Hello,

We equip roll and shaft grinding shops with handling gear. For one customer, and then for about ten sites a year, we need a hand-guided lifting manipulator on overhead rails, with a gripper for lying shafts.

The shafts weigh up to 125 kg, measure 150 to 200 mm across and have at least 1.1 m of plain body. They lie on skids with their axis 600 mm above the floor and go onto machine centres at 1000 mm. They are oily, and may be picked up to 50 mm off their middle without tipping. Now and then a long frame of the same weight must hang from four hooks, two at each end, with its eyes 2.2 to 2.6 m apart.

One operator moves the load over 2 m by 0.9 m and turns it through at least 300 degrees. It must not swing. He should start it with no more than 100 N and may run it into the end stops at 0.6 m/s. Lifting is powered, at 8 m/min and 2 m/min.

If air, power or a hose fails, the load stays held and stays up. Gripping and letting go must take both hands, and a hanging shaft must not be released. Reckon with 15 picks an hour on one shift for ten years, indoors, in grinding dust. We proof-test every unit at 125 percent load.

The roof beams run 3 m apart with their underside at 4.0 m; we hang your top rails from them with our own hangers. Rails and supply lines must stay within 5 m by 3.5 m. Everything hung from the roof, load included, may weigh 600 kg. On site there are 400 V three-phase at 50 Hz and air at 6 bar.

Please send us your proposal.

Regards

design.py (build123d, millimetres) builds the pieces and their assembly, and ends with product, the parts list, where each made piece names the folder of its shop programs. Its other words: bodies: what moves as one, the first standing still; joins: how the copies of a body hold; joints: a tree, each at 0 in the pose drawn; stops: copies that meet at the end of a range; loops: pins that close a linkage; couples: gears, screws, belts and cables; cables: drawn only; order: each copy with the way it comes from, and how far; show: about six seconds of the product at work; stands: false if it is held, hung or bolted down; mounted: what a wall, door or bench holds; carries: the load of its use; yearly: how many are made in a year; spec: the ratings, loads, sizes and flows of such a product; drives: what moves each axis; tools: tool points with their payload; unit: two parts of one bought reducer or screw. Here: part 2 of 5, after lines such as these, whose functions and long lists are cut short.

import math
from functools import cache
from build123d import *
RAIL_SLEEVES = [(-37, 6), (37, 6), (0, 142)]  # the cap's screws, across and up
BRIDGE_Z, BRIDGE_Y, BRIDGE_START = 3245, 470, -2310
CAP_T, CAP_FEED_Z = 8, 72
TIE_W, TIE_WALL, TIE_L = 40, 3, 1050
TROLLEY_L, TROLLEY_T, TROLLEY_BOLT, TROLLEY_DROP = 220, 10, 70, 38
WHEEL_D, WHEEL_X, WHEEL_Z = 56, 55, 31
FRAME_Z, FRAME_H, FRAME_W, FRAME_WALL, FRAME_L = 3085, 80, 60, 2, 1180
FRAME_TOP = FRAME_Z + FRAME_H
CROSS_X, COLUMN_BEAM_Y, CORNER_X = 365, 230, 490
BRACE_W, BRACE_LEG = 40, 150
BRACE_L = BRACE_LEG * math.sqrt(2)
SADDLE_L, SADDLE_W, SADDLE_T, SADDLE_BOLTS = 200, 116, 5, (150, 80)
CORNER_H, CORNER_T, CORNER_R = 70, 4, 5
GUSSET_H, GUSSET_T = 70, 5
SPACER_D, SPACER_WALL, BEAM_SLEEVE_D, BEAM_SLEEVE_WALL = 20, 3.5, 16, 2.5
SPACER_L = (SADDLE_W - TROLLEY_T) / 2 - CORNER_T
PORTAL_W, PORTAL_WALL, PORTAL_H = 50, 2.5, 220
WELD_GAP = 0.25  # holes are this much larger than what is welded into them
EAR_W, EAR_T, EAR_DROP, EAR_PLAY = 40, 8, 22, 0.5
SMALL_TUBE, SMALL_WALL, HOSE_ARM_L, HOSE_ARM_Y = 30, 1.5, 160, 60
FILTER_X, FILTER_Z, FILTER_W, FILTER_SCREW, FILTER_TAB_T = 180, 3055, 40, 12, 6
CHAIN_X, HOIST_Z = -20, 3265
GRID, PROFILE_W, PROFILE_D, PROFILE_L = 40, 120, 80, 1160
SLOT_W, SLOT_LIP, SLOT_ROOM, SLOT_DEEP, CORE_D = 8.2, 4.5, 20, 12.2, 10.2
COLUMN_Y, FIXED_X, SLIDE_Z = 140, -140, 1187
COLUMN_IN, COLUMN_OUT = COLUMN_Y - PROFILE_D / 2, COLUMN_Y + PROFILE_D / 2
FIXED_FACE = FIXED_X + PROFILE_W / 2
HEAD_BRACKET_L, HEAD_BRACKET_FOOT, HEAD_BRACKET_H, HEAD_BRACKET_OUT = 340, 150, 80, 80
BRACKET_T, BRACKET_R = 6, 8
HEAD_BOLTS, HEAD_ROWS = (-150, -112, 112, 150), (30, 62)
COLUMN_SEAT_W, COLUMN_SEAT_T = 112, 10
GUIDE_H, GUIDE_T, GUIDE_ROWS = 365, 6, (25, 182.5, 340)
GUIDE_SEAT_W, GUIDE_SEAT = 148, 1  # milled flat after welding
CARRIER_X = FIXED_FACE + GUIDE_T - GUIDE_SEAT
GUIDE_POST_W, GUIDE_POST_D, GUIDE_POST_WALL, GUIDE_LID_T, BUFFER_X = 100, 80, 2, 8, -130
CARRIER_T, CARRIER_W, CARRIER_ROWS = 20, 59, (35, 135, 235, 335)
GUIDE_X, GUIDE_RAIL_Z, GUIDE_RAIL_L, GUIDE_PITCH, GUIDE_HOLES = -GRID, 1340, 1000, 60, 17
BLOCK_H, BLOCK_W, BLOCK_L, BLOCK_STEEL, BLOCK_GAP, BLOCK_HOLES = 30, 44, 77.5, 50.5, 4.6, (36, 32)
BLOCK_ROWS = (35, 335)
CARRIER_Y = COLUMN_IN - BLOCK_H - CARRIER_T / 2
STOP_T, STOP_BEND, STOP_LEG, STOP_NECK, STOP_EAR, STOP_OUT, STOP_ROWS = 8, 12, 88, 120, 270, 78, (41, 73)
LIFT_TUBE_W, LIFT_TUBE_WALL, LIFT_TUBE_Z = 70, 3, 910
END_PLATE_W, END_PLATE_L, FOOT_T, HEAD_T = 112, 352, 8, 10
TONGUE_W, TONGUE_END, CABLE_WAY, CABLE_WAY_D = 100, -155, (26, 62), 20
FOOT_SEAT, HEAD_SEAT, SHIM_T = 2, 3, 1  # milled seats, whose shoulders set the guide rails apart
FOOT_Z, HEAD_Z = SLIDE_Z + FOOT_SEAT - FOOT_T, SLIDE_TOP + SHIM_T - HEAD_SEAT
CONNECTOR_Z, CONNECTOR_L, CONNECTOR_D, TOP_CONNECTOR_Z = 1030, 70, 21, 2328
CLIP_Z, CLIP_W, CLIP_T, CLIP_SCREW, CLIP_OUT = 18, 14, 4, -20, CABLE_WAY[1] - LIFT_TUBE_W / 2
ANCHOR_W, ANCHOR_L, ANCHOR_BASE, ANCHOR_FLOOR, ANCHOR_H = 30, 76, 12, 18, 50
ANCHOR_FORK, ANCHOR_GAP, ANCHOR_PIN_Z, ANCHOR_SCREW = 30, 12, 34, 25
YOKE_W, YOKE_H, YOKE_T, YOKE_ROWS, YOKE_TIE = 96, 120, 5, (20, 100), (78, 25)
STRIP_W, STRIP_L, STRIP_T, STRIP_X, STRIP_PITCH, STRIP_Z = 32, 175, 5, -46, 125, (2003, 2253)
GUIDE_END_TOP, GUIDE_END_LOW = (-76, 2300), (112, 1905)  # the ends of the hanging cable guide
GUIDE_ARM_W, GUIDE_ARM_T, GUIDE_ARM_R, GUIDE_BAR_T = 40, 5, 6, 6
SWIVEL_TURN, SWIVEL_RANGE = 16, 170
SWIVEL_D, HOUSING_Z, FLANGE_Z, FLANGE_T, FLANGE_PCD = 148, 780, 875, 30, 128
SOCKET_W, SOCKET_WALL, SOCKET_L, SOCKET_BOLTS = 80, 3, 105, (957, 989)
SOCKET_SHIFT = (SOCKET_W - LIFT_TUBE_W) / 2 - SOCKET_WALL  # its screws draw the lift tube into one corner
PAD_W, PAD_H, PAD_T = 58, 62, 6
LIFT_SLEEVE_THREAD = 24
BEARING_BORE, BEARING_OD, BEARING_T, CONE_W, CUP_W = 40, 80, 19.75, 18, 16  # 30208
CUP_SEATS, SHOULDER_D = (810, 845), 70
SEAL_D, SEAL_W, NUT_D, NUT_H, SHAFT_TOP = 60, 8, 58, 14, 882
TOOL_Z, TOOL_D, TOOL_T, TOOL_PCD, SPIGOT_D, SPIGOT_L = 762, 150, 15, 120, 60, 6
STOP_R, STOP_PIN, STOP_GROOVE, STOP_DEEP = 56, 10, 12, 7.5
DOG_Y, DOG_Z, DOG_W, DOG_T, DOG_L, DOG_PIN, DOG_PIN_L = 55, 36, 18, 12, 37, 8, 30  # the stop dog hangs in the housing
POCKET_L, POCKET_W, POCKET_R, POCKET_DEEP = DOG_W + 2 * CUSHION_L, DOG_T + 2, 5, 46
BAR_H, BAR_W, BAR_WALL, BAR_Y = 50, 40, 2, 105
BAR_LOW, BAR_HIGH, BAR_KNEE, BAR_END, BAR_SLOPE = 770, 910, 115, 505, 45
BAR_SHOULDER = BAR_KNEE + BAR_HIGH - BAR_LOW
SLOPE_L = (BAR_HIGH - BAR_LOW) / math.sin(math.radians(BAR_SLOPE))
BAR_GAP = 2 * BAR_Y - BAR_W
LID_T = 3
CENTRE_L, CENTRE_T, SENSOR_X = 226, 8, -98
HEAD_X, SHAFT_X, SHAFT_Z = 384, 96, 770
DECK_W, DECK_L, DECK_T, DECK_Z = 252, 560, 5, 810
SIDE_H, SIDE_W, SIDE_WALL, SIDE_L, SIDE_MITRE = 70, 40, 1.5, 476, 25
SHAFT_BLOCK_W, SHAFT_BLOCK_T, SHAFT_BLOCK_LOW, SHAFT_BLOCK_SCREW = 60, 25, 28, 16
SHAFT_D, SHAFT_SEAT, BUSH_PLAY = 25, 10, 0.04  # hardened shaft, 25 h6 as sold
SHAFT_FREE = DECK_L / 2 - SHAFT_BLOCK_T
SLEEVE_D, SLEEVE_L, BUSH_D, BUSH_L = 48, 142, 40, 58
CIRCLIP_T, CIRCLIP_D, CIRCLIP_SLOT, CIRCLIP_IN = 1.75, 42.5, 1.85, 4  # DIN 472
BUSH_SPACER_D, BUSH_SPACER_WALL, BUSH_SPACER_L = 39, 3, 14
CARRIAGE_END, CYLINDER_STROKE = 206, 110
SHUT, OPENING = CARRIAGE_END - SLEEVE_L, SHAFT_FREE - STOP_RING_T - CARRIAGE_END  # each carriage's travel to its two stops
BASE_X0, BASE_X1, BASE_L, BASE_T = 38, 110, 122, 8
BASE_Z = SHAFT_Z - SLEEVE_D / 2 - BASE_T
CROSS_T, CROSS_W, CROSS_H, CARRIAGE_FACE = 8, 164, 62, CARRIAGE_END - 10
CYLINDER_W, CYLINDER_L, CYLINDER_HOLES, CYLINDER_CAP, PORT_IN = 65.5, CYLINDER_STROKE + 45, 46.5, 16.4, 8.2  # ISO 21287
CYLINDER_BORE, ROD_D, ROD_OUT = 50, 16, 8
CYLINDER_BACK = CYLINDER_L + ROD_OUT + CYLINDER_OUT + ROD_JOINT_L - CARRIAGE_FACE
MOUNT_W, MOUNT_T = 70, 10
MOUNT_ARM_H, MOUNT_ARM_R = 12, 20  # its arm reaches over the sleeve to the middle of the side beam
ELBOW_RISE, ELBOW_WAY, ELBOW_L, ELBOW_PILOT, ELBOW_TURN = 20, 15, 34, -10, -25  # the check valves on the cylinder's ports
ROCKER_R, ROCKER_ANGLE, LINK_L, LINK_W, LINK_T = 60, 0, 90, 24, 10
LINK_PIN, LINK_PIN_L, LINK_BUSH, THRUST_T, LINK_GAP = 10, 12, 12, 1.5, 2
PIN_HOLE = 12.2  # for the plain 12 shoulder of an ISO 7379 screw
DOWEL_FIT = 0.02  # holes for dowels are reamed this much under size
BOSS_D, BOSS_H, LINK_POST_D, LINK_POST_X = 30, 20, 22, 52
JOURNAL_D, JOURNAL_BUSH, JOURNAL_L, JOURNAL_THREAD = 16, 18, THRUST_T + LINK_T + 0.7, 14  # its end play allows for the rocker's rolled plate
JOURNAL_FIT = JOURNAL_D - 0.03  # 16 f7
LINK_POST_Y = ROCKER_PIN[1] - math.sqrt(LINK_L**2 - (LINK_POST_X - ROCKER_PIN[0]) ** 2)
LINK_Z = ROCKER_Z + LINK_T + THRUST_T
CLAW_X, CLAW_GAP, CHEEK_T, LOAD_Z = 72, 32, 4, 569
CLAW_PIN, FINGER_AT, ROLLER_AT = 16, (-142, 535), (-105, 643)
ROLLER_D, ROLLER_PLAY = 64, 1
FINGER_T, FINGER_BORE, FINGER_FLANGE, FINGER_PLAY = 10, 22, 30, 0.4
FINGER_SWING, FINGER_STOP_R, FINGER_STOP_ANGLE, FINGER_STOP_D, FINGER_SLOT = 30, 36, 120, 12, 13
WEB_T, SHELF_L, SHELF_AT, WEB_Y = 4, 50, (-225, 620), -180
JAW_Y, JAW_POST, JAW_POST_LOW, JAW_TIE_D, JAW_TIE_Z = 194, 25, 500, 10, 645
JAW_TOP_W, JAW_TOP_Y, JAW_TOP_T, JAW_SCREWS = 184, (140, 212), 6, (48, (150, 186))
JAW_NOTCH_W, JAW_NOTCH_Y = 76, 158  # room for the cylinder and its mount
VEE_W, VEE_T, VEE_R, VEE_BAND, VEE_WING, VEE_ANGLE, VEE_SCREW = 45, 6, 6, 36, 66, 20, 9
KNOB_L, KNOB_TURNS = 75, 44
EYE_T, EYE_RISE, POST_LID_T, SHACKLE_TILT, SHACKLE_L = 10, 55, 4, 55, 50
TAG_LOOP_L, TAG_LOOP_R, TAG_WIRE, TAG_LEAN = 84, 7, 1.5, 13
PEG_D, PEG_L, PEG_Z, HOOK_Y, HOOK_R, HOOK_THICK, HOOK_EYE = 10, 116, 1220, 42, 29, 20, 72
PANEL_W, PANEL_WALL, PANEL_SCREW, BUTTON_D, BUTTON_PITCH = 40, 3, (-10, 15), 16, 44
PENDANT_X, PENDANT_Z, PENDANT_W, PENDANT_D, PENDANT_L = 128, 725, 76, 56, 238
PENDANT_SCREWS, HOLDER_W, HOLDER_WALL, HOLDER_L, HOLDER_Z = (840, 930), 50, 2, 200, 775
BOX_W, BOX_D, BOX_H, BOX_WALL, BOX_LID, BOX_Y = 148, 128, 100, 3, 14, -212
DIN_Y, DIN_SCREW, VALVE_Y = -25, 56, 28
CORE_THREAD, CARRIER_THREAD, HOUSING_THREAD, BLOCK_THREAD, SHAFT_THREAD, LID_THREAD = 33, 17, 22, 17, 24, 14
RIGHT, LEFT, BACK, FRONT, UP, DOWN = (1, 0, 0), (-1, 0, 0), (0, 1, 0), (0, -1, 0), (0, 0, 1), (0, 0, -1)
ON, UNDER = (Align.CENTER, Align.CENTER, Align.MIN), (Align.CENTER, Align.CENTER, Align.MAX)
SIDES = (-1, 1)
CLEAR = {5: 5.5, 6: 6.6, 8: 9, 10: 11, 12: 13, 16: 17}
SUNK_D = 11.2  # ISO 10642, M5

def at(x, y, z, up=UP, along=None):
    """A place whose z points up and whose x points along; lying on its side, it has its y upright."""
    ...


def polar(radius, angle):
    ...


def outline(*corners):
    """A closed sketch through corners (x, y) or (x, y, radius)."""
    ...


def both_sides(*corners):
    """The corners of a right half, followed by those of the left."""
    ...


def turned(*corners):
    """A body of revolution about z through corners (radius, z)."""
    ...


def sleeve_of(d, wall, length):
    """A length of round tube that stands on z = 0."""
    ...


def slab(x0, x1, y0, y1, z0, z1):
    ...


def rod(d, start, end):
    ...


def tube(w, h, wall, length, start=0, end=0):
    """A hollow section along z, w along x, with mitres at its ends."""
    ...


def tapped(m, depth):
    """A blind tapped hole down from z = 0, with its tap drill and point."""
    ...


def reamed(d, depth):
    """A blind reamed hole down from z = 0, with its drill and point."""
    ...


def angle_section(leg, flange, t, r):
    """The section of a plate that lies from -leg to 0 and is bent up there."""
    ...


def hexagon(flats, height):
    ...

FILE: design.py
@cache
def make_cylinder_body():
    half = CYLINDER_W / 2
    with BuildPart() as body:
        with BuildSketch():
            RectangleRounded(CYLINDER_W, CYLINDER_W, 6.5)
        extrude(amount=CYLINDER_L)
        for side in SIDES:  # sensor grooves
            with Locations((side * half, 0, CYLINDER_L / 2)):
                Box(9, 5.2, CYLINDER_L - 2 * CYLINDER_CAP, mode=Mode.SUBTRACT)
        with GridLocations(CYLINDER_HOLES, CYLINDER_HOLES, 2, 2):
            Hole(3.4)
            Cylinder(4, 16, align=ON, mode=Mode.SUBTRACT)
        add(rod(CYLINDER_BORE, (0, 0, CYLINDER_CAP), (0, 0, CYLINDER_L - CYLINDER_CAP)), mode=Mode.SUBTRACT)
        add(rod(ROD_D + 0.1, (0, 0, CYLINDER_L / 2), (0, 0, CYLINDER_L)), mode=Mode.SUBTRACT)
        for z in (PORT_IN, CYLINDER_L - PORT_IN):  # G1/8 ports
            add(rod(9.73, (0, half, z), (0, half - 7.5, z)), mode=Mode.SUBTRACT)
            add(rod(4, (0, half, z), (0, 14, z)), mode=Mode.SUBTRACT)
            add(rod(4, (0, 17, z), (0, 17, CYLINDER_L / 2)), mode=Mode.SUBTRACT)
    return body.part


@cache
def make_cylinder_rod():
    tip, piston = CYLINDER_L + ROD_OUT, CYLINDER_L - CYLINDER_CAP - CYLINDER_STROKE - 0.2
    return turned((0, CYLINDER_CAP + 0.2), (CYLINDER_BORE / 2 - 0.05, CYLINDER_CAP + 0.2), (CYLINDER_BORE / 2 - 0.05, piston), (ROD_D / 2, piston), (ROD_D / 2, tip), (5, tip), (5, tip - 16), (0, tip - 16))


@cache
def make_elbow():
    """Its check valve lies along x, with the pilot port beside the hose's."""
    with BuildPart() as elbow:
        add(turned((0, -6), (4.865, -6), (4.865, 0), (6.5, 0), (6.5, ELBOW_RISE + 6.5, 3), (0, ELBOW_RISE + 6.5)))
        add(rod(12, (0, 0, ELBOW_RISE), (ELBOW_L, 0, ELBOW_RISE)))
        add(slab(9, ELBOW_L - 12, ELBOW_PILOT, 0, ELBOW_RISE - 3, ELBOW_RISE + 3))
        add(rod(9, (8, ELBOW_PILOT, ELBOW_RISE), (ELBOW_L, ELBOW_PILOT, ELBOW_RISE)))
        for y, d in ((0, HOSE_D), (ELBOW_PILOT, PILOT_HOSE_D)):
            add(rod(d, (ELBOW_L - 12, y, ELBOW_RISE), (ELBOW_L, y, ELBOW_RISE)), mode=Mode.SUBTRACT)
        add(rod(4, (-1, 0, ELBOW_RISE), (ELBOW_L, 0, ELBOW_RISE)), mode=Mode.SUBTRACT)
        add(rod(3.8, (0, 0, -6), (0, 0, ELBOW_RISE)), mode=Mode.SUBTRACT)
        add(slab(-2.5, 2.5, -0.5, 0.5, ELBOW_RISE + 5, ELBOW_RISE + 7), mode=Mode.SUBTRACT)  # slot of the throttle screw
    return elbow.part


@cache
def make_reed_switch():
    with BuildPart() as switch:
        Box(28, 5.2, 6, align=ON)
    return switch.part


@cache
def make_load_sensor():
    return turned((0, -CENTRE_T - 4), (8, -CENTRE_T - 4), (8, 0), (11, 0), (11, 4), (8, 4), (8, 36), (4, 40), (0, 40))


@cache
def make_knob_screw():
    return turned((0, -KNOB_L), (5.2, -KNOB_L), (6, 1 - KNOB_L), (6, 0), (8.5, 0), (8.5, 14), (15, 16), (15, 40, 4), (5, 40), (5, 44), (0, 44))


@cache
def make_shackle():
    with BuildPart() as bow:
        with BuildLine(Plane.XZ) as path:
            Line((9, 12.5), (SHACKLE_L - 12.5, 12.5))
            ThreePointArc((SHACKLE_L - 12.5, 12.5), (SHACKLE_L, 0), (SHACKLE_L - 12.5, -12.5))
            Line((SHACKLE_L - 12.5, -12.5), (9, -12.5))
        with BuildSketch(Plane((9, 0, 12.5), z_dir=RIGHT)):
            Circle(4.2)
        sweep(path=path.line)
        for side in SIDES:
            add(rod(25, (0, 0, side * 7.5), (0, 0, side * 17.5)))
        Hole(6)
    return bow.part


@cache
def make_shackle_pin():
    return turned((0, -20), (6, -20), (6, 17.5), (10, 17.5), (10, 34, 3), (0, 34))


@cache
def make_hook():
    with BuildPart() as hook:
        with BuildSketch(Plane.XZ.rotated((0, 0, 70))), Locations((HOOK_R, 0)):
            Circle(HOOK_THICK / 2)
        revolve(axis=Axis.Z, revolution_arc=290)
        with Locations(at(HOOK_R, -0.5, 0, BACK)):  # tip
            Cone(HOOK_THICK / 2 - 0.3, 4, 20, align=ON)
        with Locations(at(0, HOOK_R, 0, BACK)):  # shank
            Cone(HOOK_THICK / 2 - 1, 4.5, HOOK_EYE - HOOK_R - 13, align=ON)
        with Locations((0, HOOK_EYE, 0)):
            Torus(14, 5.5)
        add(rod(5, (2, 44, 0), (HOOK_R, 16, 0)))  # safety latch
    return hook.part


@cache
def make_tag_loop():
    r, low = TAG_LOOP_R, -TAG_LOOP_L
    with BuildPart() as loop:
        with BuildLine() as path:
            Line((r, low), (r, 0))
            ThreePointArc((r, 0), (0, r), (-r, 0))
            Line((-r, 0), (-r, low))
            ThreePointArc((-r, low), (0, low - r), (r, low))
        with BuildSketch(Plane((r, low, 0), z_dir=BACK)):
            Circle(TAG_WIRE / 2)
        sweep(path=path.line)
    return loop.part


@cache
def make_sling_tag():
    with BuildPart() as tag:
        with BuildSketch():
            with Locations((0, -26)):
                Ellipse(20, 33)
            Circle(2.5, mode=Mode.SUBTRACT)
        extrude(amount=1.5)
    return tag.part


@cache
def make_button():
    return turned((0, -26), (7, -26), (7, -12), (BUTTON_D / 2, -12), (BUTTON_D / 2, 0), (13, 0), (13, 4), (10.5, 5), (10.5, 9, 2), (0, 9))


PENDANT_KEYS = [(x, z) for z in (52, 82, 112, 142) for x in (-16, 16)]
PENDANT_STOP, PENDANT_BACK, PENDANT_CAP = 178, 14, 45


def pendant_slice(z0, z1, y0, y1, grow=0):
    """A length of the pendant's body, which narrows toward its foot."""
    with BuildPart() as body:
        with BuildSketch(Plane.XZ.offset(-y1)):
            add(outline(*both_sides((PENDANT_W / 2 - 9 + grow, -grow, 10), (PENDANT_W / 2 + grow, 50, 60), (PENDANT_W / 2 + grow, PENDANT_L + PENDANT_CAP, 14))))
        extrude(amount=y1 - y0)
        add(slab(-PENDANT_W, PENDANT_W, -2 * PENDANT_D, PENDANT_D, z0, z1), mode=Mode.INTERSECT)
    return body.part


@cache
def make_pendant_front():
    with BuildPart() as front:
        add(pendant_slice(-1, PENDANT_L, -PENDANT_D, -PENDANT_BACK))
        chamfer(front.edges().group_by(Axis.Y)[0].filter_by(lambda e: e.center().Z < PENDANT_L - 1), 4)
        add(slab(-28, 28, 6 - PENDANT_D, -PENDANT_BACK, 25, PENDANT_L), mode=Mode.SUBTRACT)
        add(slab(-18, 18, -PENDANT_D, 1 - PENDANT_D, 204, 228), mode=Mode.SUBTRACT)  # rating plate
        for x, z in PENDANT_KEYS:
            add(rod(27, (x, -PENDANT_D, z), (x, -PENDANT_D - 2, z)))
    return front.part


@cache
def make_pendant_back():
    with BuildPart() as back:
        add(pendant_slice(-1, PENDANT_L, -PENDANT_BACK, 0))
        add(pendant_slice(PENDANT_L, PENDANT_L + PENDANT_CAP, -PENDANT_D - 1, 0, 1))
        add(slab(-24, 24, -PENDANT_D + 6, -PENDANT_BACK, PENDANT_L, PENDANT_L + PENDANT_CAP - 8), mode=Mode.SUBTRACT)
        with Locations((0, -PENDANT_D / 2, PENDANT_L + PENDANT_CAP)):  # cable sleeve
            Cone(15, 11, 50, align=ON)
            Cylinder(9.2, 110, mode=Mode.SUBTRACT)
        for z in PENDANT_SCREWS:
            add(rod(5, (0, 0, z - PENDANT_Z), (0, -12, z - PENDANT_Z)), mode=Mode.SUBTRACT)
    return back.part


@cache
def make_pendant_key():
    return turned((0, 0), (10.5, 0), (10.5, 5, 2), (0, 5))


@cache
def make_pendant_stop():
    return turned((0, 0), (10, 0), (10, 10), (16, 12), (16, 22, 6), (0, 24))


HOSE_D, PILOT_HOSE_D, GLAND_HOLE, GROMMET_HOLE, SILENCER_D = 8, 4, 20.3, 11, 13.16  # entries M20; the silencer is G1/4
VALVE_PORTS, VALVE_H, VALVE_COILS, PRESSURE_SWITCH_X = (-44, 18, 44), 30, (-33, -26), -10  # on top: the supply and the far head's outlets
ENTRY_Z, OUTLET_Z, SIGNAL_X, SIGNAL_PITCH = 57, 15, 5, 6
SIGNALS = {"left reed": (-1, -1, 4), "right reed": (-1, 1, 4), "sensor": (1, 1, 4), "panel": (1, -1, 5)}  # they share a gland with four holes
BOX_ENTRIES = {"air": (VALVE_PORTS[0], ENTRY_Z, HOSE_D), "control": (-22, ENTRY_Z, 12), "pendant": (32, ENTRY_Z, 12), "shut": (0, OUTLET_Z, HOSE_D), "open": (-24, OUTLET_Z, HOSE_D),
               **{name: (SIGNAL_X + a * SIGNAL_PITCH / 2, ENTRY_Z + b * SIGNAL_PITCH / 2, d) for name, (a, b, d) in SIGNALS.items()}}  # in the rear wall: x, z and cable
BOX_SIDE_Y, BOX_SIDE_Z = (VALVE_Y + 15, VALVE_Y), 78  # the far head's hoses
BOX_GLANDS = [at(x, BOX_D / 2, ENTRY_Z, BACK, UP) for x in (BOX_ENTRIES["control"][0], BOX_ENTRIES["pendant"][0], SIGNAL_X)]
BOX_GROMMETS = [*[at(x, BOX_D / 2, z, BACK) for x, z, d in BOX_ENTRIES.values() if d == HOSE_D], *[at(BOX_W / 2, y, BOX_SIDE_Z, RIGHT) for y in BOX_SIDE_Y]]


@cache
def make_control_box():
    with BuildPart() as box:
        with BuildSketch():
            RectangleRounded(BOX_W, BOX_D, 7)
        extrude(amount=BOX_H - BOX_LID)
        with BuildSketch(Plane.XY.offset(BOX_WALL)):
            RectangleRounded(BOX_W - 2 * BOX_WALL, BOX_D - 2 * BOX_WALL, 4)
            with GridLocations(BOX_W - 14, BOX_D - 14, 2, 2):
                Rectangle(10, 10, mode=Mode.SUBTRACT)
        extrude(amount=BOX_H, mode=Mode.SUBTRACT)
        with Locations((0, 0, BOX_H - BOX_LID)), GridLocations(BOX_W - 16, BOX_D - 16, 2, 2):
            Cylinder(2.5, LID_THREAD, align=UNDER, mode=Mode.SUBTRACT)
        with Locations((0, DIN_Y), (0, VALVE_Y)), GridLocations(2 * DIN_SCREW, 1, 2, 1):
            Cylinder(CLEAR[5] / 2, BOX_WALL, align=ON, mode=Mode.SUBTRACT)
        for places, d in ((BOX_GLANDS, GLAND_HOLE), (BOX_GROMMETS, GROMMET_HOLE), ([at(0, VALVE_Y, 0, DOWN)], SILENCER_D + 0.3)):
            with Locations(*places):
                Cylinder(d / 2, BOX_WALL, align=UNDER, mode=Mode.SUBTRACT)
    return box.part


@cache
def make_control_box_lid():
    with BuildPart() as lid:
        with BuildSketch():
            RectangleRounded(BOX_W, BOX_D, 7)
        extrude(amount=BOX_LID)
        fillet(lid.edges().group_by(Axis.Z)[-1], 2)
        chamfer(lid.edges().group_by(Axis.Z)[0], 1)
        with BuildSketch():
            Rectangle(BOX_W - 2 * BOX_WALL, BOX_D - 2 * BOX_WALL)
            with GridLocations(BOX_W - 16, BOX_D - 16, 2, 2):
                Rectangle(13, 13, mode=Mode.SUBTRACT)
        extrude(amount=BOX_LID - BOX_WALL, mode=Mode.SUBTRACT)
        with Locations((0, 0, BOX_LID)), GridLocations(BOX_W - 16, BOX_D - 16, 2, 2):
            CounterBoreHole(CLEAR[5] / 2, 4.7, 6)
    return lid.part


@cache
def make_din_rail():
    with BuildPart() as rail:
        with BuildSketch(Plane.YZ):  # EN 60715, 35 x 7.5
            add(outline(*both_sides((13.5, 0), (13.5, 6.5), (17.5, 6.5), (17.5, 7.5), (12.5, 7.5), (12.5, 1))))
        extrude(amount=DIN_SCREW + 8, both=True)
        with GridLocations(2 * DIN_SCREW, 1, 2, 1):
            Hole(CLEAR[5] / 2)
    return rail.part


@cache
def make_din_module(wide, long, high):
    with BuildPart() as module:
        with BuildSketch(Plane.YZ):
            add(outline(*both_sides((17.5, 7.5), (17.5, 6.5), (16, 6.5), (16, 4), (long / 2, 4), (long / 2, 0.6 * high), (long / 4, 0.6 * high), (long / 4, high))))
        extrude(amount=wide / 2, both=True)
    return module.part


@cache
def make_valve():
    """Its exhausts join in one port underneath, which an O-ring seals on the box's floor."""
    top, level = VALVE_H - 8, OUTLET_Z - BOX_WALL
    with BuildPart() as valve:
        add(slab(-DIN_SCREW - 7, DIN_SCREW + 7, -10, 10, 0, 2))
        add(slab(-51, 51, -10, 10, 2, top))
        add(slab(PRESSURE_SWITCH_X - 8, PRESSURE_SWITCH_X + 8, -9, 9, top, VALVE_H))
        for x in VALVE_PORTS:
            add(rod(12, (x, 0, top), (x, 0, VALVE_H)))
        for name in ("shut", "open"):  # the near head's outlets
            add(rod(12, (BOX_ENTRIES[name][0], 10, level), (BOX_ENTRIES[name][0], 18, level)))
        Cylinder(SILENCER_D / 2, 8, align=ON, mode=Mode.SUBTRACT)
        with GridLocations(2 * DIN_SCREW, 1, 2, 1):
            Hole(CLEAR[5] / 2)
    return valve.part


@cache
def make_silencer():
    with BuildPart() as silencer:
        add(hexagon(17, 6))
        Cylinder(SILENCER_D / 2, 9, align=UNDER)
        with Locations((0, 0, 4)):  # under the sintered disc
            Cylinder(4, 13, align=UNDER, mode=Mode.SUBTRACT)
    return silencer.part


# ---- Rail ends ----


@cache
def make_rail_cap():
    with BuildPart() as cap:
        with BuildSketch():
            add(outline(*both_sides((30, -22, 8), (53, -6, 10), (53, 108, 20), (20, 158, 10))))
        extrude(amount=CAP_T)
        with Locations(*RAIL_SLEEVES):
            Hole(CLEAR[10] / 2)
        with Locations((0, WHEEL_Z)):
            Hole(4)
        with Locations((0, CAP_FEED_Z)):  # M20 x 1.5 for the supply
            Hole(10)
    return cap.part


@cache
def make_bridge_tie():
    with BuildPart() as tie:
        with BuildSketch(Plane.XY.offset(-TIE_L / 2)):
            add(outline((0, 0), (TIE_W, 0), (TIE_W, TIE_WALL), (TIE_WALL, TIE_WALL), (TIE_WALL, TIE_W), (0, TIE_W)))
        extrude(amount=TIE_L)
        with Locations(*[at(TIE_W / 2, 0, side * BRIDGE_Y + y, BACK) for side in SIDES for y, _ in RAIL_SLEEVES[:2]]):
            Hole(CLEAR[10] / 2)
    return tie.part


# ---- Frame ----


@cache
def make_side_tube():
    return tube(FRAME_H, FRAME_W, FRAME_WALL, FRAME_L)


@cache
def make_cross_tube():
    return tube(FRAME_H, FRAME_W, FRAME_WALL, 2 * BRIDGE_Y - FRAME_W)


@cache
def make_column_beam():
    with BuildPart() as beam:
        add(tube(FRAME_H, FRAME_W, FRAME_WALL, 2 * CROSS_X - FRAME_W))
        with Locations(*[at(0, 0, CROSS_X - FRAME_W / 2 + FIXED_X + x, RIGHT) for x in HEAD_BOLTS]):
            Hole((BEAM_SLEEVE_D + WELD_GAP) / 2)
    return beam.part


@cache
def make_beam_sleeve():
    return sleeve_of(BEAM_SLEEVE_D, BEAM_SLEEVE_WALL, FRAME_H)


@cache
def make_knee_brace():
    return tube(BRACE_W, BRACE_W, SMALL_WALL, BRACE_L, -45, 45)


@cache
def make_portal_post():
    return tube(PORTAL_W, PORTAL_W, PORTAL_WALL, PORTAL_H)


@cache
def make_portal_beam():
    return tube(PORTAL_W, PORTAL_W, PORTAL_WALL, 2 * CROSS_X + PORTAL_W + 10)


@cache
def make_hoist_ear():
    with BuildPart() as ear:
        with BuildSketch():
            add(outline(*both_sides((EAR_W / 2, -EAR_W / 2, 16), (EAR_W / 2, EAR_DROP))))
        extrude(amount=EAR_T)
        Hole(CLEAR[12] / 2)
    return ear.part


@cache
def make_saddle():
    with BuildPart() as saddle:
        with BuildSketch():
            RectangleRounded(SADDLE_L, SADDLE_W, 4)
        extrude(amount=SADDLE_T)
        with GridLocations(*SADDLE_BOLTS, 2, 2):
            Hole(CLEAR[8] / 2)
    return saddle.part


@cache
def make_gusset():
    reach = (SADDLE_W - FRAME_W) / 2 - 2
    with BuildPart() as gusset:
        extrude(outline((0, 0), (0, -GUSSET_H), (8, -GUSSET_H), (reach, -10), (reach, 0)), amount=GUSSET_T)
    return gusset.part


@cache
def make_hose_arm():
    return tube(SMALL_TUBE, SMALL_TUBE, SMALL_WALL, HOSE_ARM_L)


@cache
def make_filter_tab():
    with BuildPart() as tab:
        extrude(outline(*both_sides((22, -14, 5), (22, 70))), amount=FILTER_TAB_T)
        with GridLocations(2 * FILTER_SCREW, 1, 2, 1):
            Hole(CLEAR[5] / 2)
    return tab.part


@cache
def make_corner_bracket():
    half, bolts = SADDLE_W / 2, BRIDGE_Z - TROLLEY_DROP - FRAME_TOP - SADDLE_T
    with BuildPart() as bracket:
        with BuildSketch(Plane.YZ):
            add(outline(*both_sides((half, 0, CORNER_R + CORNER_T), (half, CORNER_H), (half - CORNER_T, CORNER_H), (half - CORNER_T, CORNER_T, CORNER_R))))
        extrude(amount=SADDLE_L / 2, both=True)
        with GridLocations(*SADDLE_BOLTS, 2, 2):
            Hole(CLEAR[8] / 2)
        with Locations(at(0, 0, bolts, FRONT)):
            Hole(CLEAR[16] / 2)
            with GridLocations(2 * TROLLEY_BOLT, 1, 2, 1):
                Hole(CLEAR[12] / 2)
    return bracket.part


@cache
def make_trolley_spacer():
    return sleeve_of(SPACER_D, SPACER_WALL, SPACER_L)


# ---- Columns ----

PROFILE_CORES = [(x, y) for x in (-GRID, 0, GRID) for y in (-GRID / 2, GRID / 2)]
END_SCREWS = [(-GRID, GRID / 2), (GRID, GRID / 2)]


def profile_outline():
    """The profile's edge with its ten slots."""
    slot = both_sides((SLOT_ROOM / 2 - 4.7, SLOT_DEEP), (SLOT_ROOM / 2, SLOT_DEEP - 4.7), (SLOT_ROOM / 2, SLOT_LIP), (SLOT_W / 2, SLOT_LIP), (SLOT_W / 2, 0))
    slot = slot[5:] + slot[:5]
    points = []
    for quarter in range(4):
        long, deep = (PROFILE_W, PROFILE_D) if quarter % 2 == 0 else (PROFILE_D, PROFILE_W)
        side = [(3 - long / 2, 0), *[(GRID * (k + 0.5) - long / 2 + u, v) for k in range(long // GRID) for u, v in slot], (long / 2 - 3, 0)]
        for u, v in side:
            point = complex(u, v - deep / 2) * 1j**quarter
            points.append((point.real, point.imag))
    return points


def profile_voids():
    upper = [(1, 12), (3.5, 12), (8, 16.5), (8, 23.5), (6, 25.5), (12, 31.5), (12, 38), (28, 38), (28, 31.5), (34, 25.5), (32, 23.5), (32, 16.5), (36.5, 12), (43.5, 12), (45.5, 14), (51.5, 8), (58, 8)]
    void, corner = upper + [(x, -y) for x, y in reversed(upper)], [(52, 32), (58, 32), (58, 36), (56, 38), (52, 38)]
    return [[(side * x, y) for x, y in void] for side in SIDES] + [[(a * x, b * y) for x, y in corner] for a in SIDES for b in SIDES]


@cache
def column_profile():
    with BuildPart() as profile:
        with BuildSketch():
            add(outline(*profile_outline()))
            for void in profile_voids():
                add(outline(*void), mode=Mode.SUBTRACT)
            with Locations(*PROFILE_CORES):
                Circle(CORE_D / 2, mode=Mode.SUBTRACT)
        extrude(amount=PROFILE_L)
    return profile.part


@cache
def make_fixed_profile():
    with BuildPart() as profile:
        add(column_profile())
        for x, y in END_SCREWS:
            add(rod(12, (x, y, PROFILE_L), (x, y, PROFILE_L - CORE_THREAD)), mode=Mode.SUBTRACT)
    return profile.part


@cache
def make_sliding_profile():
    with BuildPart() as profile:
        add(make_fixed_profile())
        for x, y in END_SCREWS:
            add(rod(12, (x, y, 0), (x, y, CORE_THREAD)), mode=Mode.SUBTRACT)
    return profile.part


def head_bracket_leg():
    return [(HEAD_BRACKET_FOOT / 2, -HEAD_BRACKET_H), (HEAD_BRACKET_L / 2, -36)]


@cache
def make_head_bracket():
    with BuildPart() as bracket:
        extrude(Plane.YZ * angle_section(HEAD_BRACKET_H, HEAD_BRACKET_OUT, BRACKET_T, BRACKET_R), amount=HEAD_BRACKET_L / 2, both=True)
        extrude(outline(*both_sides(*head_bracket_leg(), (HEAD_BRACKET_L / 2, 0))), amount=HEAD_BRACKET_OUT, mode=Mode.INTERSECT)
        with Locations(*[(x, -row) for x in (-GRID, 0, GRID) for row in HEAD_ROWS]):
            Hole(CLEAR[8] / 2)
        with Locations(*[at(x, 0, COLUMN_BEAM_Y - COLUMN_OUT, BACK) for x in HEAD_BOLTS]):
            Hole(CLEAR[10] / 2)
    return bracket.part


@cache
def make_column_seat():
    """Welded over a head bracket. The profile's end butts against it and is screwed to it, so that the column cannot rack."""
    with BuildPart() as seat:
        extrude(outline(*both_sides((COLUMN_SEAT_W / 2, 2, 5), (COLUMN_SEAT_W / 2, COLUMN_BEAM_Y - FRAME_W / 2 - COLUMN_Y - 1, 2))), amount=COLUMN_SEAT_T)
        with Locations(*END_SCREWS):
            Hole(CLEAR[12] / 2)
    return seat.part


def stop_plate_leg():
    return [(STOP_EAR / 2, -STOP_LEG, 5), (STOP_EAR / 2, -26, 5), (STOP_NECK / 2, -26, 3)]


@cache
def make_stop_plate():
    with BuildPart() as plate:
        extrude(Plane.YZ * angle_section(STOP_LEG, STOP_OUT, STOP_T, STOP_BEND), amount=STOP_EAR / 2, both=True)
        extrude(outline(*both_sides(*stop_plate_leg(), (STOP_NECK / 2, 0))), amount=STOP_OUT, mode=Mode.INTERSECT)
        with Locations(*[(side * (COLUMN_Y - GRID / 2), -row) for side in SIDES for row in STOP_ROWS]):
            Hole(CLEAR[8] / 2)
        with Locations(at(0, 0, FIXED_FACE + STOP_T - BUFFER_X, BACK)):
            Hole(4)
    return plate.part


GUIDE_SCREWS = [(side * (COLUMN_Y + step * GRID / 2), row) for side in SIDES for step in SIDES for row in GUIDE_ROWS]


@cache
def make_guide_plate():
    with BuildPart() as plate:
        with BuildSketch():
            add(outline(*both_sides((COLUMN_OUT, 0, 3), (COLUMN_OUT, GUIDE_H, 3))))
            with Locations(*[(side * 124, GUIDE_H / 2 + step * 79) for side in SIDES for step in SIDES]):
                RectangleRounded(88, 124, 12, mode=Mode.SUBTRACT)
            with Locations((0, GUIDE_H / 2)):
                RectangleRounded(56, 280, 12, mode=Mode.SUBTRACT)
        extrude(amount=GUIDE_T)
        add(slab(-GUIDE_SEAT_W / 2, GUIDE_SEAT_W / 2, 0, GUIDE_H, GUIDE_T - GUIDE_SEAT, GUIDE_T), mode=Mode.SUBTRACT)
        with Locations(*GUIDE_SCREWS, *[(side * CARRIER_Y, row) for side in SIDES for row in CARRIER_ROWS]):
            Hole(CLEAR[8] / 2)
    return plate.part


@cache
def make_guide_post():
    return tube(GUIDE_POST_W, GUIDE_POST_D, GUIDE_POST_WALL, GUIDE_H - 2 * GUIDE_LID_T)


@cache
def make_guide_lid():
    with BuildPart() as lid:
        with BuildSketch():
            RectangleRounded(GUIDE_POST_W, 2 * COLUMN_IN - 16, 3)
        extrude(amount=GUIDE_LID_T)
        Hole(4)
    return lid.part


@cache
def make_block_carrier():
    with BuildPart() as carrier:
        add(slab(0, GUIDE_H, 0, CARRIER_W, 0, CARRIER_T))
        with Locations(*[(row, GUIDE_X - CARRIER_X) for row in BLOCK_ROWS]), GridLocations(*BLOCK_HOLES, 2, 2):
            Hole(CLEAR[5] / 2)
        with Locations(*[at(row, 0, CARRIER_T / 2, FRONT) for row in CARRIER_ROWS]):
            add(tapped(8, CARRIER_THREAD), mode=Mode.SUBTRACT)
    return carrier.part


@cache
def make_lift_tube():
    with BuildPart() as lift:
        add(tube(LIFT_TUBE_W, LIFT_TUBE_W, LIFT_TUBE_WALL, HEAD_Z - LIFT_TUBE_Z))
        with Locations(at(0, 0, SOCKET_BOLTS[0] - LIFT_TUBE_Z, RIGHT), at(0, 0, SOCKET_BOLTS[1] - LIFT_TUBE_Z, FRONT)):
            Hole((SPACER_D + WELD_GAP) / 2)
        with Locations(at(CABLE_WAY[0] + CLIP_SCREW, -LIFT_TUBE_W / 2, CONNECTOR_Z + CLIP_Z - LIFT_TUBE_Z, FRONT)):
            Cylinder(2.5, LIFT_TUBE_WALL, align=UNDER, mode=Mode.SUBTRACT)
    return lift.part


@cache
def make_lift_sleeve():
    """It lies flush in the lift tube. A screw of the socket goes in at its top, and draws it by the thread at its foot."""
    r, clear = SPACER_D / 2, CLEAR[12] / 2
    return turned((6, 0), (r, 0), (r, LIFT_TUBE_W), (clear, LIFT_TUBE_W), (clear, LIFT_SLEEVE_THREAD + 0.3), (6, LIFT_SLEEVE_THREAD))


END_PLATE_SCREWS = [(x, side * (COLUMN_Y + y)) for x, y in END_SCREWS for side in SIDES]


def profile_seats(top, deep):
    """What is milled off an end plate for the two sliding profiles."""
    return [Rot(0, 0, turn) * slab(-END_PLATE_W / 2, END_PLATE_W / 2, COLUMN_IN, COLUMN_OUT, top - deep, top) for turn in (0, 180)]


@cache
def make_foot_plate():
    with BuildPart() as plate:
        with BuildSketch():
            RectangleRounded(END_PLATE_W, END_PLATE_L, 5)
            RectangleRounded(LIFT_TUBE_W + WELD_GAP, LIFT_TUBE_W + WELD_GAP, 2 * LIFT_TUBE_WALL, mode=Mode.SUBTRACT)
        extrude(amount=FOOT_T)
        add(profile_seats(FOOT_T, FOOT_SEAT), mode=Mode.SUBTRACT)
        with Locations(*END_PLATE_SCREWS):
            Hole(CLEAR[12] / 2)
        with Locations(*[(CABLE_WAY[0], side * CABLE_WAY[1]) for side in SIDES]):  # M20 x 1.5
            Hole(CABLE_WAY_D / 2)
    return plate.part


@cache
def make_head_plate():
    """It lies with its seats up."""
    x, y, tongue = END_PLATE_W / 2, END_PLATE_L / 2, TONGUE_W / 2
    with BuildPart() as plate:
        extrude(outline((x, -y, 5), (x, y, 5), (-x, y, 5), (-x, tongue, 8), (TONGUE_END, tongue, 15), (TONGUE_END, -tongue, 15), (-x, -tongue, 8), (-x, -y, 5)), amount=HEAD_T)
        with BuildSketch(), GridLocations(1, 200, 1, 2):
            RectangleRounded(60, 80, 12)
        extrude(amount=HEAD_T, mode=Mode.SUBTRACT)
        add(profile_seats(HEAD_T, HEAD_SEAT), mode=Mode.SUBTRACT)
        with Locations(*END_PLATE_SCREWS):
            Hole(CLEAR[12] / 2)
        with Locations((CHAIN_X, 0)), GridLocations(1, 2 * ANCHOR_SCREW, 1, 2):
            Hole(5)
    return plate.part


@cache
def make_profile_shim():
    """It goes in after the profile, chosen from 0.5 to 1.5 to take up what sawing and welding leave."""
    with BuildPart() as shim:
        extrude(outline(*both_sides((END_PLATE_W / 2, 2 - PROFILE_D / 2, 2), (END_PLATE_W / 2, END_PLATE_L / 2 - COLUMN_Y, 5))), amount=SHIM_T)
        with Locations(*END_SCREWS):
            Hole(CLEAR[12] / 2)
    return shim.part


@cache
def make_chain_anchor():
    foot, fork, gap = ANCHOR_L / 2, ANCHOR_FORK / 2, ANCHOR_GAP / 2
    with BuildPart() as anchor:
        with BuildSketch(Plane.YZ):
            add(outline(*both_sides((foot, 0), (foot, ANCHOR_BASE), (fork, ANCHOR_BASE), (fork, ANCHOR_H), (gap, ANCHOR_H), (gap, ANCHOR_FLOOR))))
        extrude(amount=ANCHOR_W / 2, both=True)
        with GridLocations(1, 2 * ANCHOR_SCREW, 1, 2):
            Hole(CLEAR[10] / 2)
        with Locations(at(0, 0, ANCHOR_PIN_Z, FRONT)):
            Hole(PIN_HOLE / 2)
    return anchor.part


@cache
def make_yoke_plate():
    with BuildPart() as plate:
        extrude(outline((0, 0, 3), (YOKE_W, 0, 3), (YOKE_W, 50, 10), (56, YOKE_H, 5), (0, YOKE_H, 3)), amount=YOKE_T)
        with Locations(*[(GRID, row) for row in YOKE_ROWS]):
            Hole(CLEAR[8] / 2)
    return plate.part


@cache
def make_yoke_tie():
    return tube(SMALL_TUBE, SMALL_TUBE, SMALL_WALL, 2 * COLUMN_OUT)


@cache
def make_rubbing_strip():
    with BuildPart() as strip:
        with BuildSketch(), Locations((STRIP_X + GRID, 0)):
            RectangleRounded(STRIP_W, STRIP_L, 2)
        extrude(amount=STRIP_T)
        with Locations((0, 0, STRIP_T)), GridLocations(1, STRIP_PITCH, 1, 2):
            CounterSinkHole(CLEAR[5] / 2, SUNK_D / 2, counter_sink_angle=90)
    return strip.part


@cache
def make_cable_guide_bar():
    end = GUIDE_END_TOP[0] - FIXED_X
    with BuildPart() as bar:
        extrude(outline((-28, -GUIDE_ARM_W / 2, 3), (end + 12, -GUIDE_ARM_W / 2, 3), (end + 12, GUIDE_ARM_W / 2, 3), (-28, GUIDE_ARM_W / 2, 3)), amount=GUIDE_BAR_T)
        with Locations((0, 0), (GRID, 0)):
            Hole(CLEAR[8] / 2)
        with Locations((end, 0)):
            Hole(2.5)
    return bar.part


GUIDE_ARM_LEG, GUIDE_ARM_OUT = PROFILE_D + GUIDE_BAR_T - 4, GUIDE_END_LOW[0] - PROFILE_W / 2 + 14

@cache
def make_cable_guide_arm():
    with BuildPart() as arm:
        extrude(Plane.YZ * angle_section(GUIDE_ARM_LEG, GUIDE_ARM_OUT, GUIDE_ARM_T, GUIDE_ARM_R), amount=GUIDE_ARM_W / 2, both=True)
        with Locations((0, -GUIDE_BAR_T - PROFILE_D / 2)), GridLocations(1, GRID, 1, 2):
            Hole(CLEAR[8] / 2)
        with Locations(at(0, 0, GUIDE_END_LOW[0] - PROFILE_W / 2, BACK)):
            Hole(2.5)
    return arm.part


# ---- Swivel ----


@cache
def make_socket():
    foot = FLANGE_Z + FLANGE_T
    with BuildPart() as socket:
        add(tube(SOCKET_W, SOCKET_W, SOCKET_WALL, SOCKET_L))
        with Locations(at(0, -SOCKET_SHIFT, SOCKET_BOLTS[0] - foot, RIGHT), at(-SOCKET_SHIFT, 0, SOCKET_BOLTS[1] - foot, FRONT)):
            Hole(CLEAR[12] / 2)
    return socket.part


@cache
def make_socket_pad():
    with BuildPart() as pad:
        with BuildSketch(), Locations((0, (SOCKET_BOLTS[1] - SOCKET_BOLTS[0]) / 2)):
            RectangleRounded(PAD_W, PAD_H, 4)
        extrude(amount=PAD_T)
        Hole(CLEAR[12] / 2)
    return pad.part


PILOT_D, PILOT_L, RECESS_D, RECESS_DEEP, EDGE = BEARING_OD - 0.1, 4, 66, 20, 1
HOUSING_H = FLANGE_Z - HOUSING_Z
DOG_PIN_Y, DOG_BORE = SWIVEL_D / 2 - 2 - DOG_PIN_L, DOG_PIN + 0.1
SHAFT_SHOULDER, THREAD_START = CUP_SEATS[0] - BEARING_T - TOOL_Z, CUP_SEATS[1] + BEARING_T - TOOL_Z
BEARING_SEAT, CUP_SEAT_D = BEARING_BORE + 0.02, BEARING_OD - 0.05  # 40 m6 and 80 P7
SPIGOT_FIT = SPIGOT_D - 0.04  # 60 g6
RELIEF_D, RELIEF_W, SHAFT_L = 37.6, 4, SHAFT_TOP - TOOL_Z


@cache
def make_swivel_flange():
    r, pilot = SWIVEL_D / 2, PILOT_D / 2
    with BuildPart() as flange:
        add(turned((0, RECESS_DEEP), (RECESS_D / 2, RECESS_DEEP), (RECESS_D / 2, -PILOT_L), (pilot - EDGE, -PILOT_L), (pilot, EDGE - PILOT_L), (pilot, 0),
                   (r - EDGE, 0), (r, EDGE), (r, FLANGE_T - EDGE), (r - EDGE, FLANGE_T), (0, FLANGE_T)))
        with PolarLocations(FLANGE_PCD / 2, 6, 30):
            Hole(CLEAR[8] / 2)
    return flange.part


@cache
def make_swivel_housing():
    r, seat, low, high = SWIVEL_D / 2, CUP_SEAT_D / 2, CUP_SEATS[0] - HOUSING_Z, CUP_SEATS[1] - HOUSING_Z
    with BuildPart() as housing:
        add(turned((seat + EDGE, 0), (r - EDGE, 0), (r, EDGE), (r, HOUSING_H - EDGE), (r - EDGE, HOUSING_H), (seat + EDGE, HOUSING_H), (seat, HOUSING_H - EDGE),
                   (seat, high), (SHOULDER_D / 2, high), (SHOULDER_D / 2, low), (seat, low), (seat, EDGE)))
        with Locations((0, 0, HOUSING_H)), PolarLocations(FLANGE_PCD / 2, 6, 30):
            add(tapped(8, HOUSING_THREAD), mode=Mode.SUBTRACT)
        with BuildSketch():  # the stop pin's groove
            Circle(STOP_R + STOP_GROOVE / 2)
            Circle(STOP_R - STOP_GROOVE / 2, mode=Mode.SUBTRACT)
        extrude(amount=STOP_DEEP, mode=Mode.SUBTRACT)
        with BuildSketch(), Locations((0, DOG_Y)):  # the dog's pocket
            RectangleRounded(POCKET_L, POCKET_W, POCKET_R)
        extrude(amount=POCKET_DEEP, mode=Mode.SUBTRACT)
        with Locations(at(0, r, DOG_Z, BACK)):
            add(reamed(DOG_PIN - DOWEL_FIT, r - DOG_PIN_Y), mode=Mode.SUBTRACT)
    return housing.part


@cache
def make_stop_dog():
    """It swings between two cushions, and the stop pin meets its tongue. 10 J of swing push the tongue back by 11, with 2.3 kN."""
    tongue, neck = polar(STOP_R, 90 - SWIVEL_RANGE)[0] - STOP_PIN / 2, STOP_DEEP - DOG_Z
    with BuildPart() as dog:
        extrude(outline(*both_sides((tongue, -DOG_L, 1), (tongue, neck, 2), (DOG_W / 2, neck + 4, 2), (DOG_W / 2, DOG_W / 2, 8))), amount=DOG_T)
        Hole(DOG_BORE / 2)
    return dog.part


@cache
def make_swivel_shaft():
    r, seat, land, spigot = TOOL_D / 2, BEARING_SEAT / 2, SEAL_D / 2, SPIGOT_FIT / 2
    crest = BEARING_BORE / 2  # M40 x 1.5
    with BuildPart() as shaft:
        add(turned((0, -SPIGOT_L), (spigot - EDGE, -SPIGOT_L), (spigot, EDGE - SPIGOT_L), (spigot, 0), (r - EDGE, 0), (r, EDGE), (r, TOOL_T - EDGE), (r - EDGE, TOOL_T),
                   (land, TOOL_T), (land, SHAFT_SHOULDER - 2), (land - 1, SHAFT_SHOULDER), (seat, SHAFT_SHOULDER), (seat, THREAD_START - 3), (RELIEF_D / 2, THREAD_START - 3),
                   (RELIEF_D / 2, THREAD_START - 3 + RELIEF_W), (crest, THREAD_START - 3 + RELIEF_W), (crest, SHAFT_L - 1.5), (crest - 1.5, SHAFT_L), (0, SHAFT_L)))
        with PolarLocations(TOOL_PCD / 2, 6):
            Hole(5)
        with Locations(polar(STOP_R, -90)):
            Hole((STOP_PIN - DOWEL_FIT) / 2)
    return shaft.part


# ---- Gripper frame ----


@cache
def make_beam_middle():
    return tube(BAR_H, BAR_W, BAR_WALL, 2 * BAR_KNEE, BAR_SLOPE / 2, -BAR_SLOPE / 2)


@cache
def make_beam_slope():
    return tube(BAR_H, BAR_W, BAR_WALL, SLOPE_L, BAR_SLOPE / 2, BAR_SLOPE / 2)


@cache
def make_beam_top():
    return tube(BAR_H, BAR_W, BAR_WALL, BAR_END - BAR_SHOULDER, -BAR_SLOPE / 2)


@cache
def make_beam_lid():
    with BuildPart() as lid:
        with BuildSketch():
            RectangleRounded(BAR_H - 2, BAR_W - 2, 5)
        extrude(amount=LID_T)
    return lid.part


@cache
def make_centre_plate():
    with BuildPart() as plate:
        with BuildSketch():
            RectangleRounded(CENTRE_L, BAR_GAP, 3)
        extrude(amount=CENTRE_T)
        Hole(SPIGOT_D / 2)  # 60 H7
        with PolarLocations(TOOL_PCD / 2, 6):
            Hole(CLEAR[10] / 2)
        with Locations((SENSOR_X, 0)):  # M16 x 1
            Hole(8)
    return plate.part


BLOCK_Y = SHAFT_FREE + SHAFT_BLOCK_T / 2
BLOCK_SCREWS = [(a * SHAFT_X + b * SHAFT_BLOCK_SCREW, c * BLOCK_Y) for a in SIDES for b in SIDES for c in SIDES]
BOX_SCREWS = [(side * DIN_SCREW, BOX_Y + y) for y in (DIN_Y, VALVE_Y) for side in SIDES]
PORTS_Y = (CYLINDER_BACK - CYLINDER_L + PORT_IN, CYLINDER_BACK - PORT_IN)


@cache
def make_deck():
    """The link posts run in its slots. Its solid middle bears the cylinder and the rocker."""
    half = LINK_POST_D / 2 + 2
    inner, outer, near, far = LINK_POST_X - half, LINK_POST_X + half, round(-LINK_POST_Y - SHUT - half - 1), round(OPENING - LINK_POST_Y + half + 1)
    with BuildPart() as deck:
        with BuildSketch():
            RectangleRounded(DECK_W, DECK_L, 4)
            add(outline((-68, -far, 8), (outer, -far, 8), (outer, -near, 8), (inner, -near, 8), (inner, -54, 8), (-68, -54, 8)), mode=Mode.SUBTRACT)
            add(outline((68, 240, 8), (-outer, 240, 8), (-outer, near, 8), (-inner, near, 8), (-inner, 140, 8), (68, 140, 8)), mode=Mode.SUBTRACT)
            with Locations((0, BOX_Y)):
                RectangleRounded(84, 84, 8, mode=Mode.SUBTRACT)
        extrude(amount=DECK_T)
        with Locations(*BLOCK_SCREWS):
            Hole(CLEAR[6] / 2)
        with Locations(*BOX_SCREWS):
            Hole(2.5)
        with Locations((0, PORTS_Y[1])):
            Hole(ELBOW_WAY / 2)
    return deck.part


@cache
def make_side_beam():
    return tube(SIDE_H, SIDE_W, SIDE_WALL, SIDE_L, SIDE_MITRE, -SIDE_MITRE)


@cache
def make_side_beam_lid():
    with BuildPart() as lid:
        with BuildSketch():
            RectangleRounded(75, SIDE_W - 1, 4)
        extrude(amount=LID_T)
    return lid.part


@cache
def make_cylinder_mount():
    """Its arm, welded all round to the deck, takes the cylinder's reversing moment into the side beam. On its other side runs the link post."""
    half, foot, top = MOUNT_W / 2, BASE_Z - SHAFT_Z, DECK_Z - SHAFT_Z
    under = top - MOUNT_ARM_H
    arm = [(-SHAFT_X, top), (-SHAFT_X, under, 3), (-half - under, under, MOUNT_ARM_R), (-half, 0, MOUNT_ARM_R)]
    with BuildPart() as mount:
        extrude(outline((-half, foot, 5), (half, foot, 5), (half, top), *arm), amount=MOUNT_T)
        with GridLocations(CYLINDER_HOLES, CYLINDER_HOLES, 2, 2):
            Hole(CLEAR[8] / 2)
    return mount.part


@cache
def make_rocker_boss():
    """The rocker turns on its journal, which the full grip bends with 50 MPa."""
    r, journal, top = BOSS_D / 2, JOURNAL_FIT / 2, BOSS_H + JOURNAL_L
    with BuildPart() as boss:
        add(turned((0, 0), (r, 0), (r, BOSS_H), (journal, BOSS_H), (journal, top - 0.5), (journal - 0.5, top), (0, top)))
        with Locations((0, 0, top)):
            add(tapped(8, JOURNAL_THREAD), mode=Mode.SUBTRACT)
    return boss.part


SHAFT_BLOCK_TOP, SHAFT_SCREW_ROOM, SHAFT_SCREW_SINK = DECK_Z - SHAFT_Z, 18, 10


@cache
def make_shaft_block():
    half = SHAFT_BLOCK_W / 2
    with BuildPart() as block:
        extrude(outline(*both_sides((half - 7, -SHAFT_BLOCK_LOW), (half, 7 - SHAFT_BLOCK_LOW), (half, SHAFT_BLOCK_TOP))), amount=SHAFT_BLOCK_T)
        add(turned((0, 0), (SHAFT_D / 2 + 0.5, 0), (SHAFT_D / 2, 0.5), (SHAFT_D / 2, SHAFT_SEAT), (0, SHAFT_SEAT)), mode=Mode.SUBTRACT)
        with Locations((0, 0, SHAFT_BLOCK_T)):
            CounterBoreHole(CLEAR[10] / 2, SHAFT_SCREW_ROOM / 2, SHAFT_SCREW_SINK)
        with Locations(*[at(side * SHAFT_BLOCK_SCREW, SHAFT_BLOCK_TOP, SHAFT_BLOCK_T / 2, BACK) for side in SIDES]):
            add(tapped(6, BLOCK_THREAD), mode=Mode.SUBTRACT)
    return block.part


GUIDE_SHAFT_L = 2 * (SHAFT_FREE + SHAFT_SEAT)


@cache
def make_guide_shaft():
    with BuildPart() as shaft:
        Cylinder(SHAFT_D / 2, GUIDE_SHAFT_L)
        chamfer(shaft.edges().filter_by(GeomType.CIRCLE), EDGE)
        with Locations(at(0, 0, GUIDE_SHAFT_L / 2), at(0, 0, -GUIDE_SHAFT_L / 2, DOWN)):
            add(tapped(10, SHAFT_THREAD), mode=Mode.SUBTRACT)
    return shaft.part


# ---- Carriages, claws and jaws ----


@cache
def make_carriage_sleeve():
    with BuildPart() as sleeve:
        Cylinder(SLEEVE_D / 2, SLEEVE_L, align=ON)
        Hole(BUSH_D / 2)
        chamfer(sleeve.edges().filter_by(GeomType.CIRCLE), 0.5)
        with Locations((0, 0, CIRCLIP_IN), (0, 0, SLEEVE_L - CIRCLIP_IN - CIRCLIP_SLOT)):
            Cylinder(CIRCLIP_D / 2, CIRCLIP_SLOT, align=ON, mode=Mode.SUBTRACT)
    return sleeve.part


@cache
def make_bush_spacer():
    return sleeve_of(BUSH_SPACER_D, BUSH_SPACER_WALL, BUSH_SPACER_L)


@cache
def make_carriage_base():
    with BuildPart() as base:
        extrude(outline((BASE_X0, 0), (BASE_X1, 0, 4), (BASE_X1, -BASE_L, 4), (BASE_X0, -BASE_L, 4)), amount=BASE_T)
        with Locations(*[(JAW_SCREWS[0], y - CARRIAGE_FACE) for y in JAW_SCREWS[1]]):
            Hole(4)
    return base.part


@cache
def make_carriage_cross_plate():
    with BuildPart() as plate:
        with BuildSketch():
            with Locations((0, BASE_Z + CROSS_H / 2 - SHAFT_Z)):
                RectangleRounded(CROSS_W, CROSS_H, 2)
            with GridLocations(2 * SHAFT_X, 1, 2, 1):
                Circle(SLEEVE_D / 2 + 0.2, mode=Mode.SUBTRACT)
        extrude(amount=CROSS_T)
        Hole(CLEAR[10] / 2)
    return plate.part


LINK_POST_L, LINK_POST_SEAT = LINK_Z - LINK_GAP - BASE_Z - BASE_T, 14


@cache
def make_carriage_link_post():
    with BuildPart() as post:
        Cylinder(LINK_POST_D / 2, LINK_POST_L, align=ON)
        with Locations((0, 0, LINK_POST_L)):
            add(reamed(LINK_BUSH, LINK_POST_SEAT), mode=Mode.SUBTRACT)
    return post.part


@cache
def make_rocker():
    with BuildPart() as rocker:
        extrude(outline(*both_sides((0, -18, 60), (ROCKER_R + 12, -11, 10), (ROCKER_R + 12, 11, 10), (0, 18, 60))), amount=LINK_T)
        Hole(JOURNAL_BUSH / 2)
        with GridLocations(2 * ROCKER_R, 1, 2, 1):
            Hole(4)
    return rocker.part


@cache
def make_link():
    with BuildPart() as link:
        with BuildSketch(), Locations((LINK_L / 2, 0)):
            SlotCenterToCenter(LINK_L, LINK_W)
        extrude(amount=LINK_T)
        Hole(LINK_BUSH / 2)
        with Locations((LINK_L, 0)):
            Hole((LINK_PIN - DOWEL_FIT) / 2)
    return link.part


FINGER_STOP = tuple(a + b for a, b in zip(FINGER_AT, polar(FINGER_STOP_R, FINGER_STOP_ANGLE)))


@cache
def make_claw_cheek():
    """Its inner edge stays 6 clear of the load, which bears on the roller."""
    edge = [(2 - CARRIAGE_FACE, 0), (-104, 0), (-104, -48, 30), (-82, -76, 22), (-82, -108, 22), (-122, -146, 40), (-116, -226, 18), (-182, -226, 14), (-228, -122, 140), (-246, -44, 60)]
    with BuildPart() as cheek:
        extrude(outline(*edge), amount=CHEEK_T)
        with Locations(*[(y, z - BASE_Z) for y, z in (FINGER_AT, ROLLER_AT)]):
            Hole(CLAW_PIN / 2)
        with Locations((FINGER_STOP[0], FINGER_STOP[1] - BASE_Z)):
            Hole(FINGER_STOP_D / 2)
    return cheek.part


@cache
def make_claw_shelf():
    with BuildPart() as shelf:
        Box(CLAW_GAP, SHELF_L, WEB_T, align=ON)
    return shelf.part


@cache
def make_claw_web():
    with BuildPart() as web:
        Box(CLAW_GAP, BASE_Z - SHELF_AT[1] - WEB_T, WEB_T, align=ON)
    return web.part


@cache
def make_finger():
    """Its toe reaches under the load."""
    slack = math.degrees((FINGER_SLOT - FINGER_STOP_D) / 2 / FINGER_STOP_R)
    first, last = FINGER_STOP_ANGLE - slack, FINGER_STOP_ANGLE - FINGER_SWING + slack
    with BuildPart() as finger:
        with BuildSketch():
            add(outline((111, -68, 3), (110, -60, 3), (30, -24, 30), (20, 56, 14), (-34, 50, 14), (-42, -2, 30), (4, -68, 6), (20, -68, 10), (52, -58, 60)))
            SlotArc(Edge.make_three_point_arc(*[polar(FINGER_STOP_R, a) for a in (first, (first + last) / 2, last)]), FINGER_SLOT, mode=Mode.SUBTRACT)
        extrude(amount=FINGER_T)
        Hole(FINGER_BORE / 2)
    return finger.part


BUSH_FLANGE_T, BUSH_NECK_L, BUSH_NECK_D, BUSH_BORE = (CLAW_GAP - FINGER_T) / 2 - FINGER_PLAY, FINGER_T / 2 - 0.2, FINGER_BORE + 0.05, CLAW_PIN + 0.05


@cache
def make_finger_bush():
    neck = BUSH_NECK_D / 2
    return turned((BUSH_BORE / 2, -BUSH_NECK_L), (neck - 0.4, -BUSH_NECK_L), (neck, 0.4 - BUSH_NECK_L), (neck, 0), (FINGER_FLANGE / 2, 0), (FINGER_FLANGE / 2, BUSH_FLANGE_T), (BUSH_BORE / 2, BUSH_FLANGE_T))


ROLLER_L, ROLLER_BORE = CLAW_GAP - ROLLER_PLAY, CLAW_PIN + 0.2


@cache
def make_claw_roller():
    with BuildPart() as roller:
        Cylinder(ROLLER_D / 2, ROLLER_L)
        chamfer(roller.edges().filter_by(GeomType.CIRCLE), EDGE)
        Hole(ROLLER_BORE / 2)
    return roller.part


@cache
def make_jaw_top():
    with BuildPart() as top:
        extrude(outline(*both_sides((JAW_NOTCH_W / 2, JAW_NOTCH_Y, 3), (JAW_NOTCH_W / 2, JAW_TOP_Y[0], 3), (JAW_TOP_W / 2, JAW_TOP_Y[0], 5), (JAW_TOP_W / 2, JAW_TOP_Y[1], 5))), amount=JAW_TOP_T)
        with Locations(*[(side * JAW_SCREWS[0], y) for side in SIDES for y in JAW_SCREWS[1]]):
            Hole(CLEAR[8] / 2)
    return top.part


JAW_POST_L, JAW_TIE_L = BASE_Z - JAW_TOP_T - JAW_POST_LOW, 2 * CLAW_X - JAW_POST


@cache
def make_jaw_post():
    with BuildPart() as post:
        Box(JAW_POST, JAW_POST, JAW_POST_L, align=ON)
        with Locations(*[at(0, 0, LOAD_Z - JAW_POST_LOW + side * VEE_SCREW, FRONT) for side in SIDES]):
            Hole(3)
    return post.part


@cache
def make_jaw_tie():
    with BuildPart() as tie:
        Cylinder(JAW_TIE_D / 2, JAW_TIE_L, align=ON)
    return tie.part


def wing(side):
    """The place of one wing of the V, on its back at the bend."""
    return Rot(0, 0, 90 - 90 * side) * Pos(0, VEE_BAND / 2, 0) * Rot(VEE_ANGLE, 0, 0)
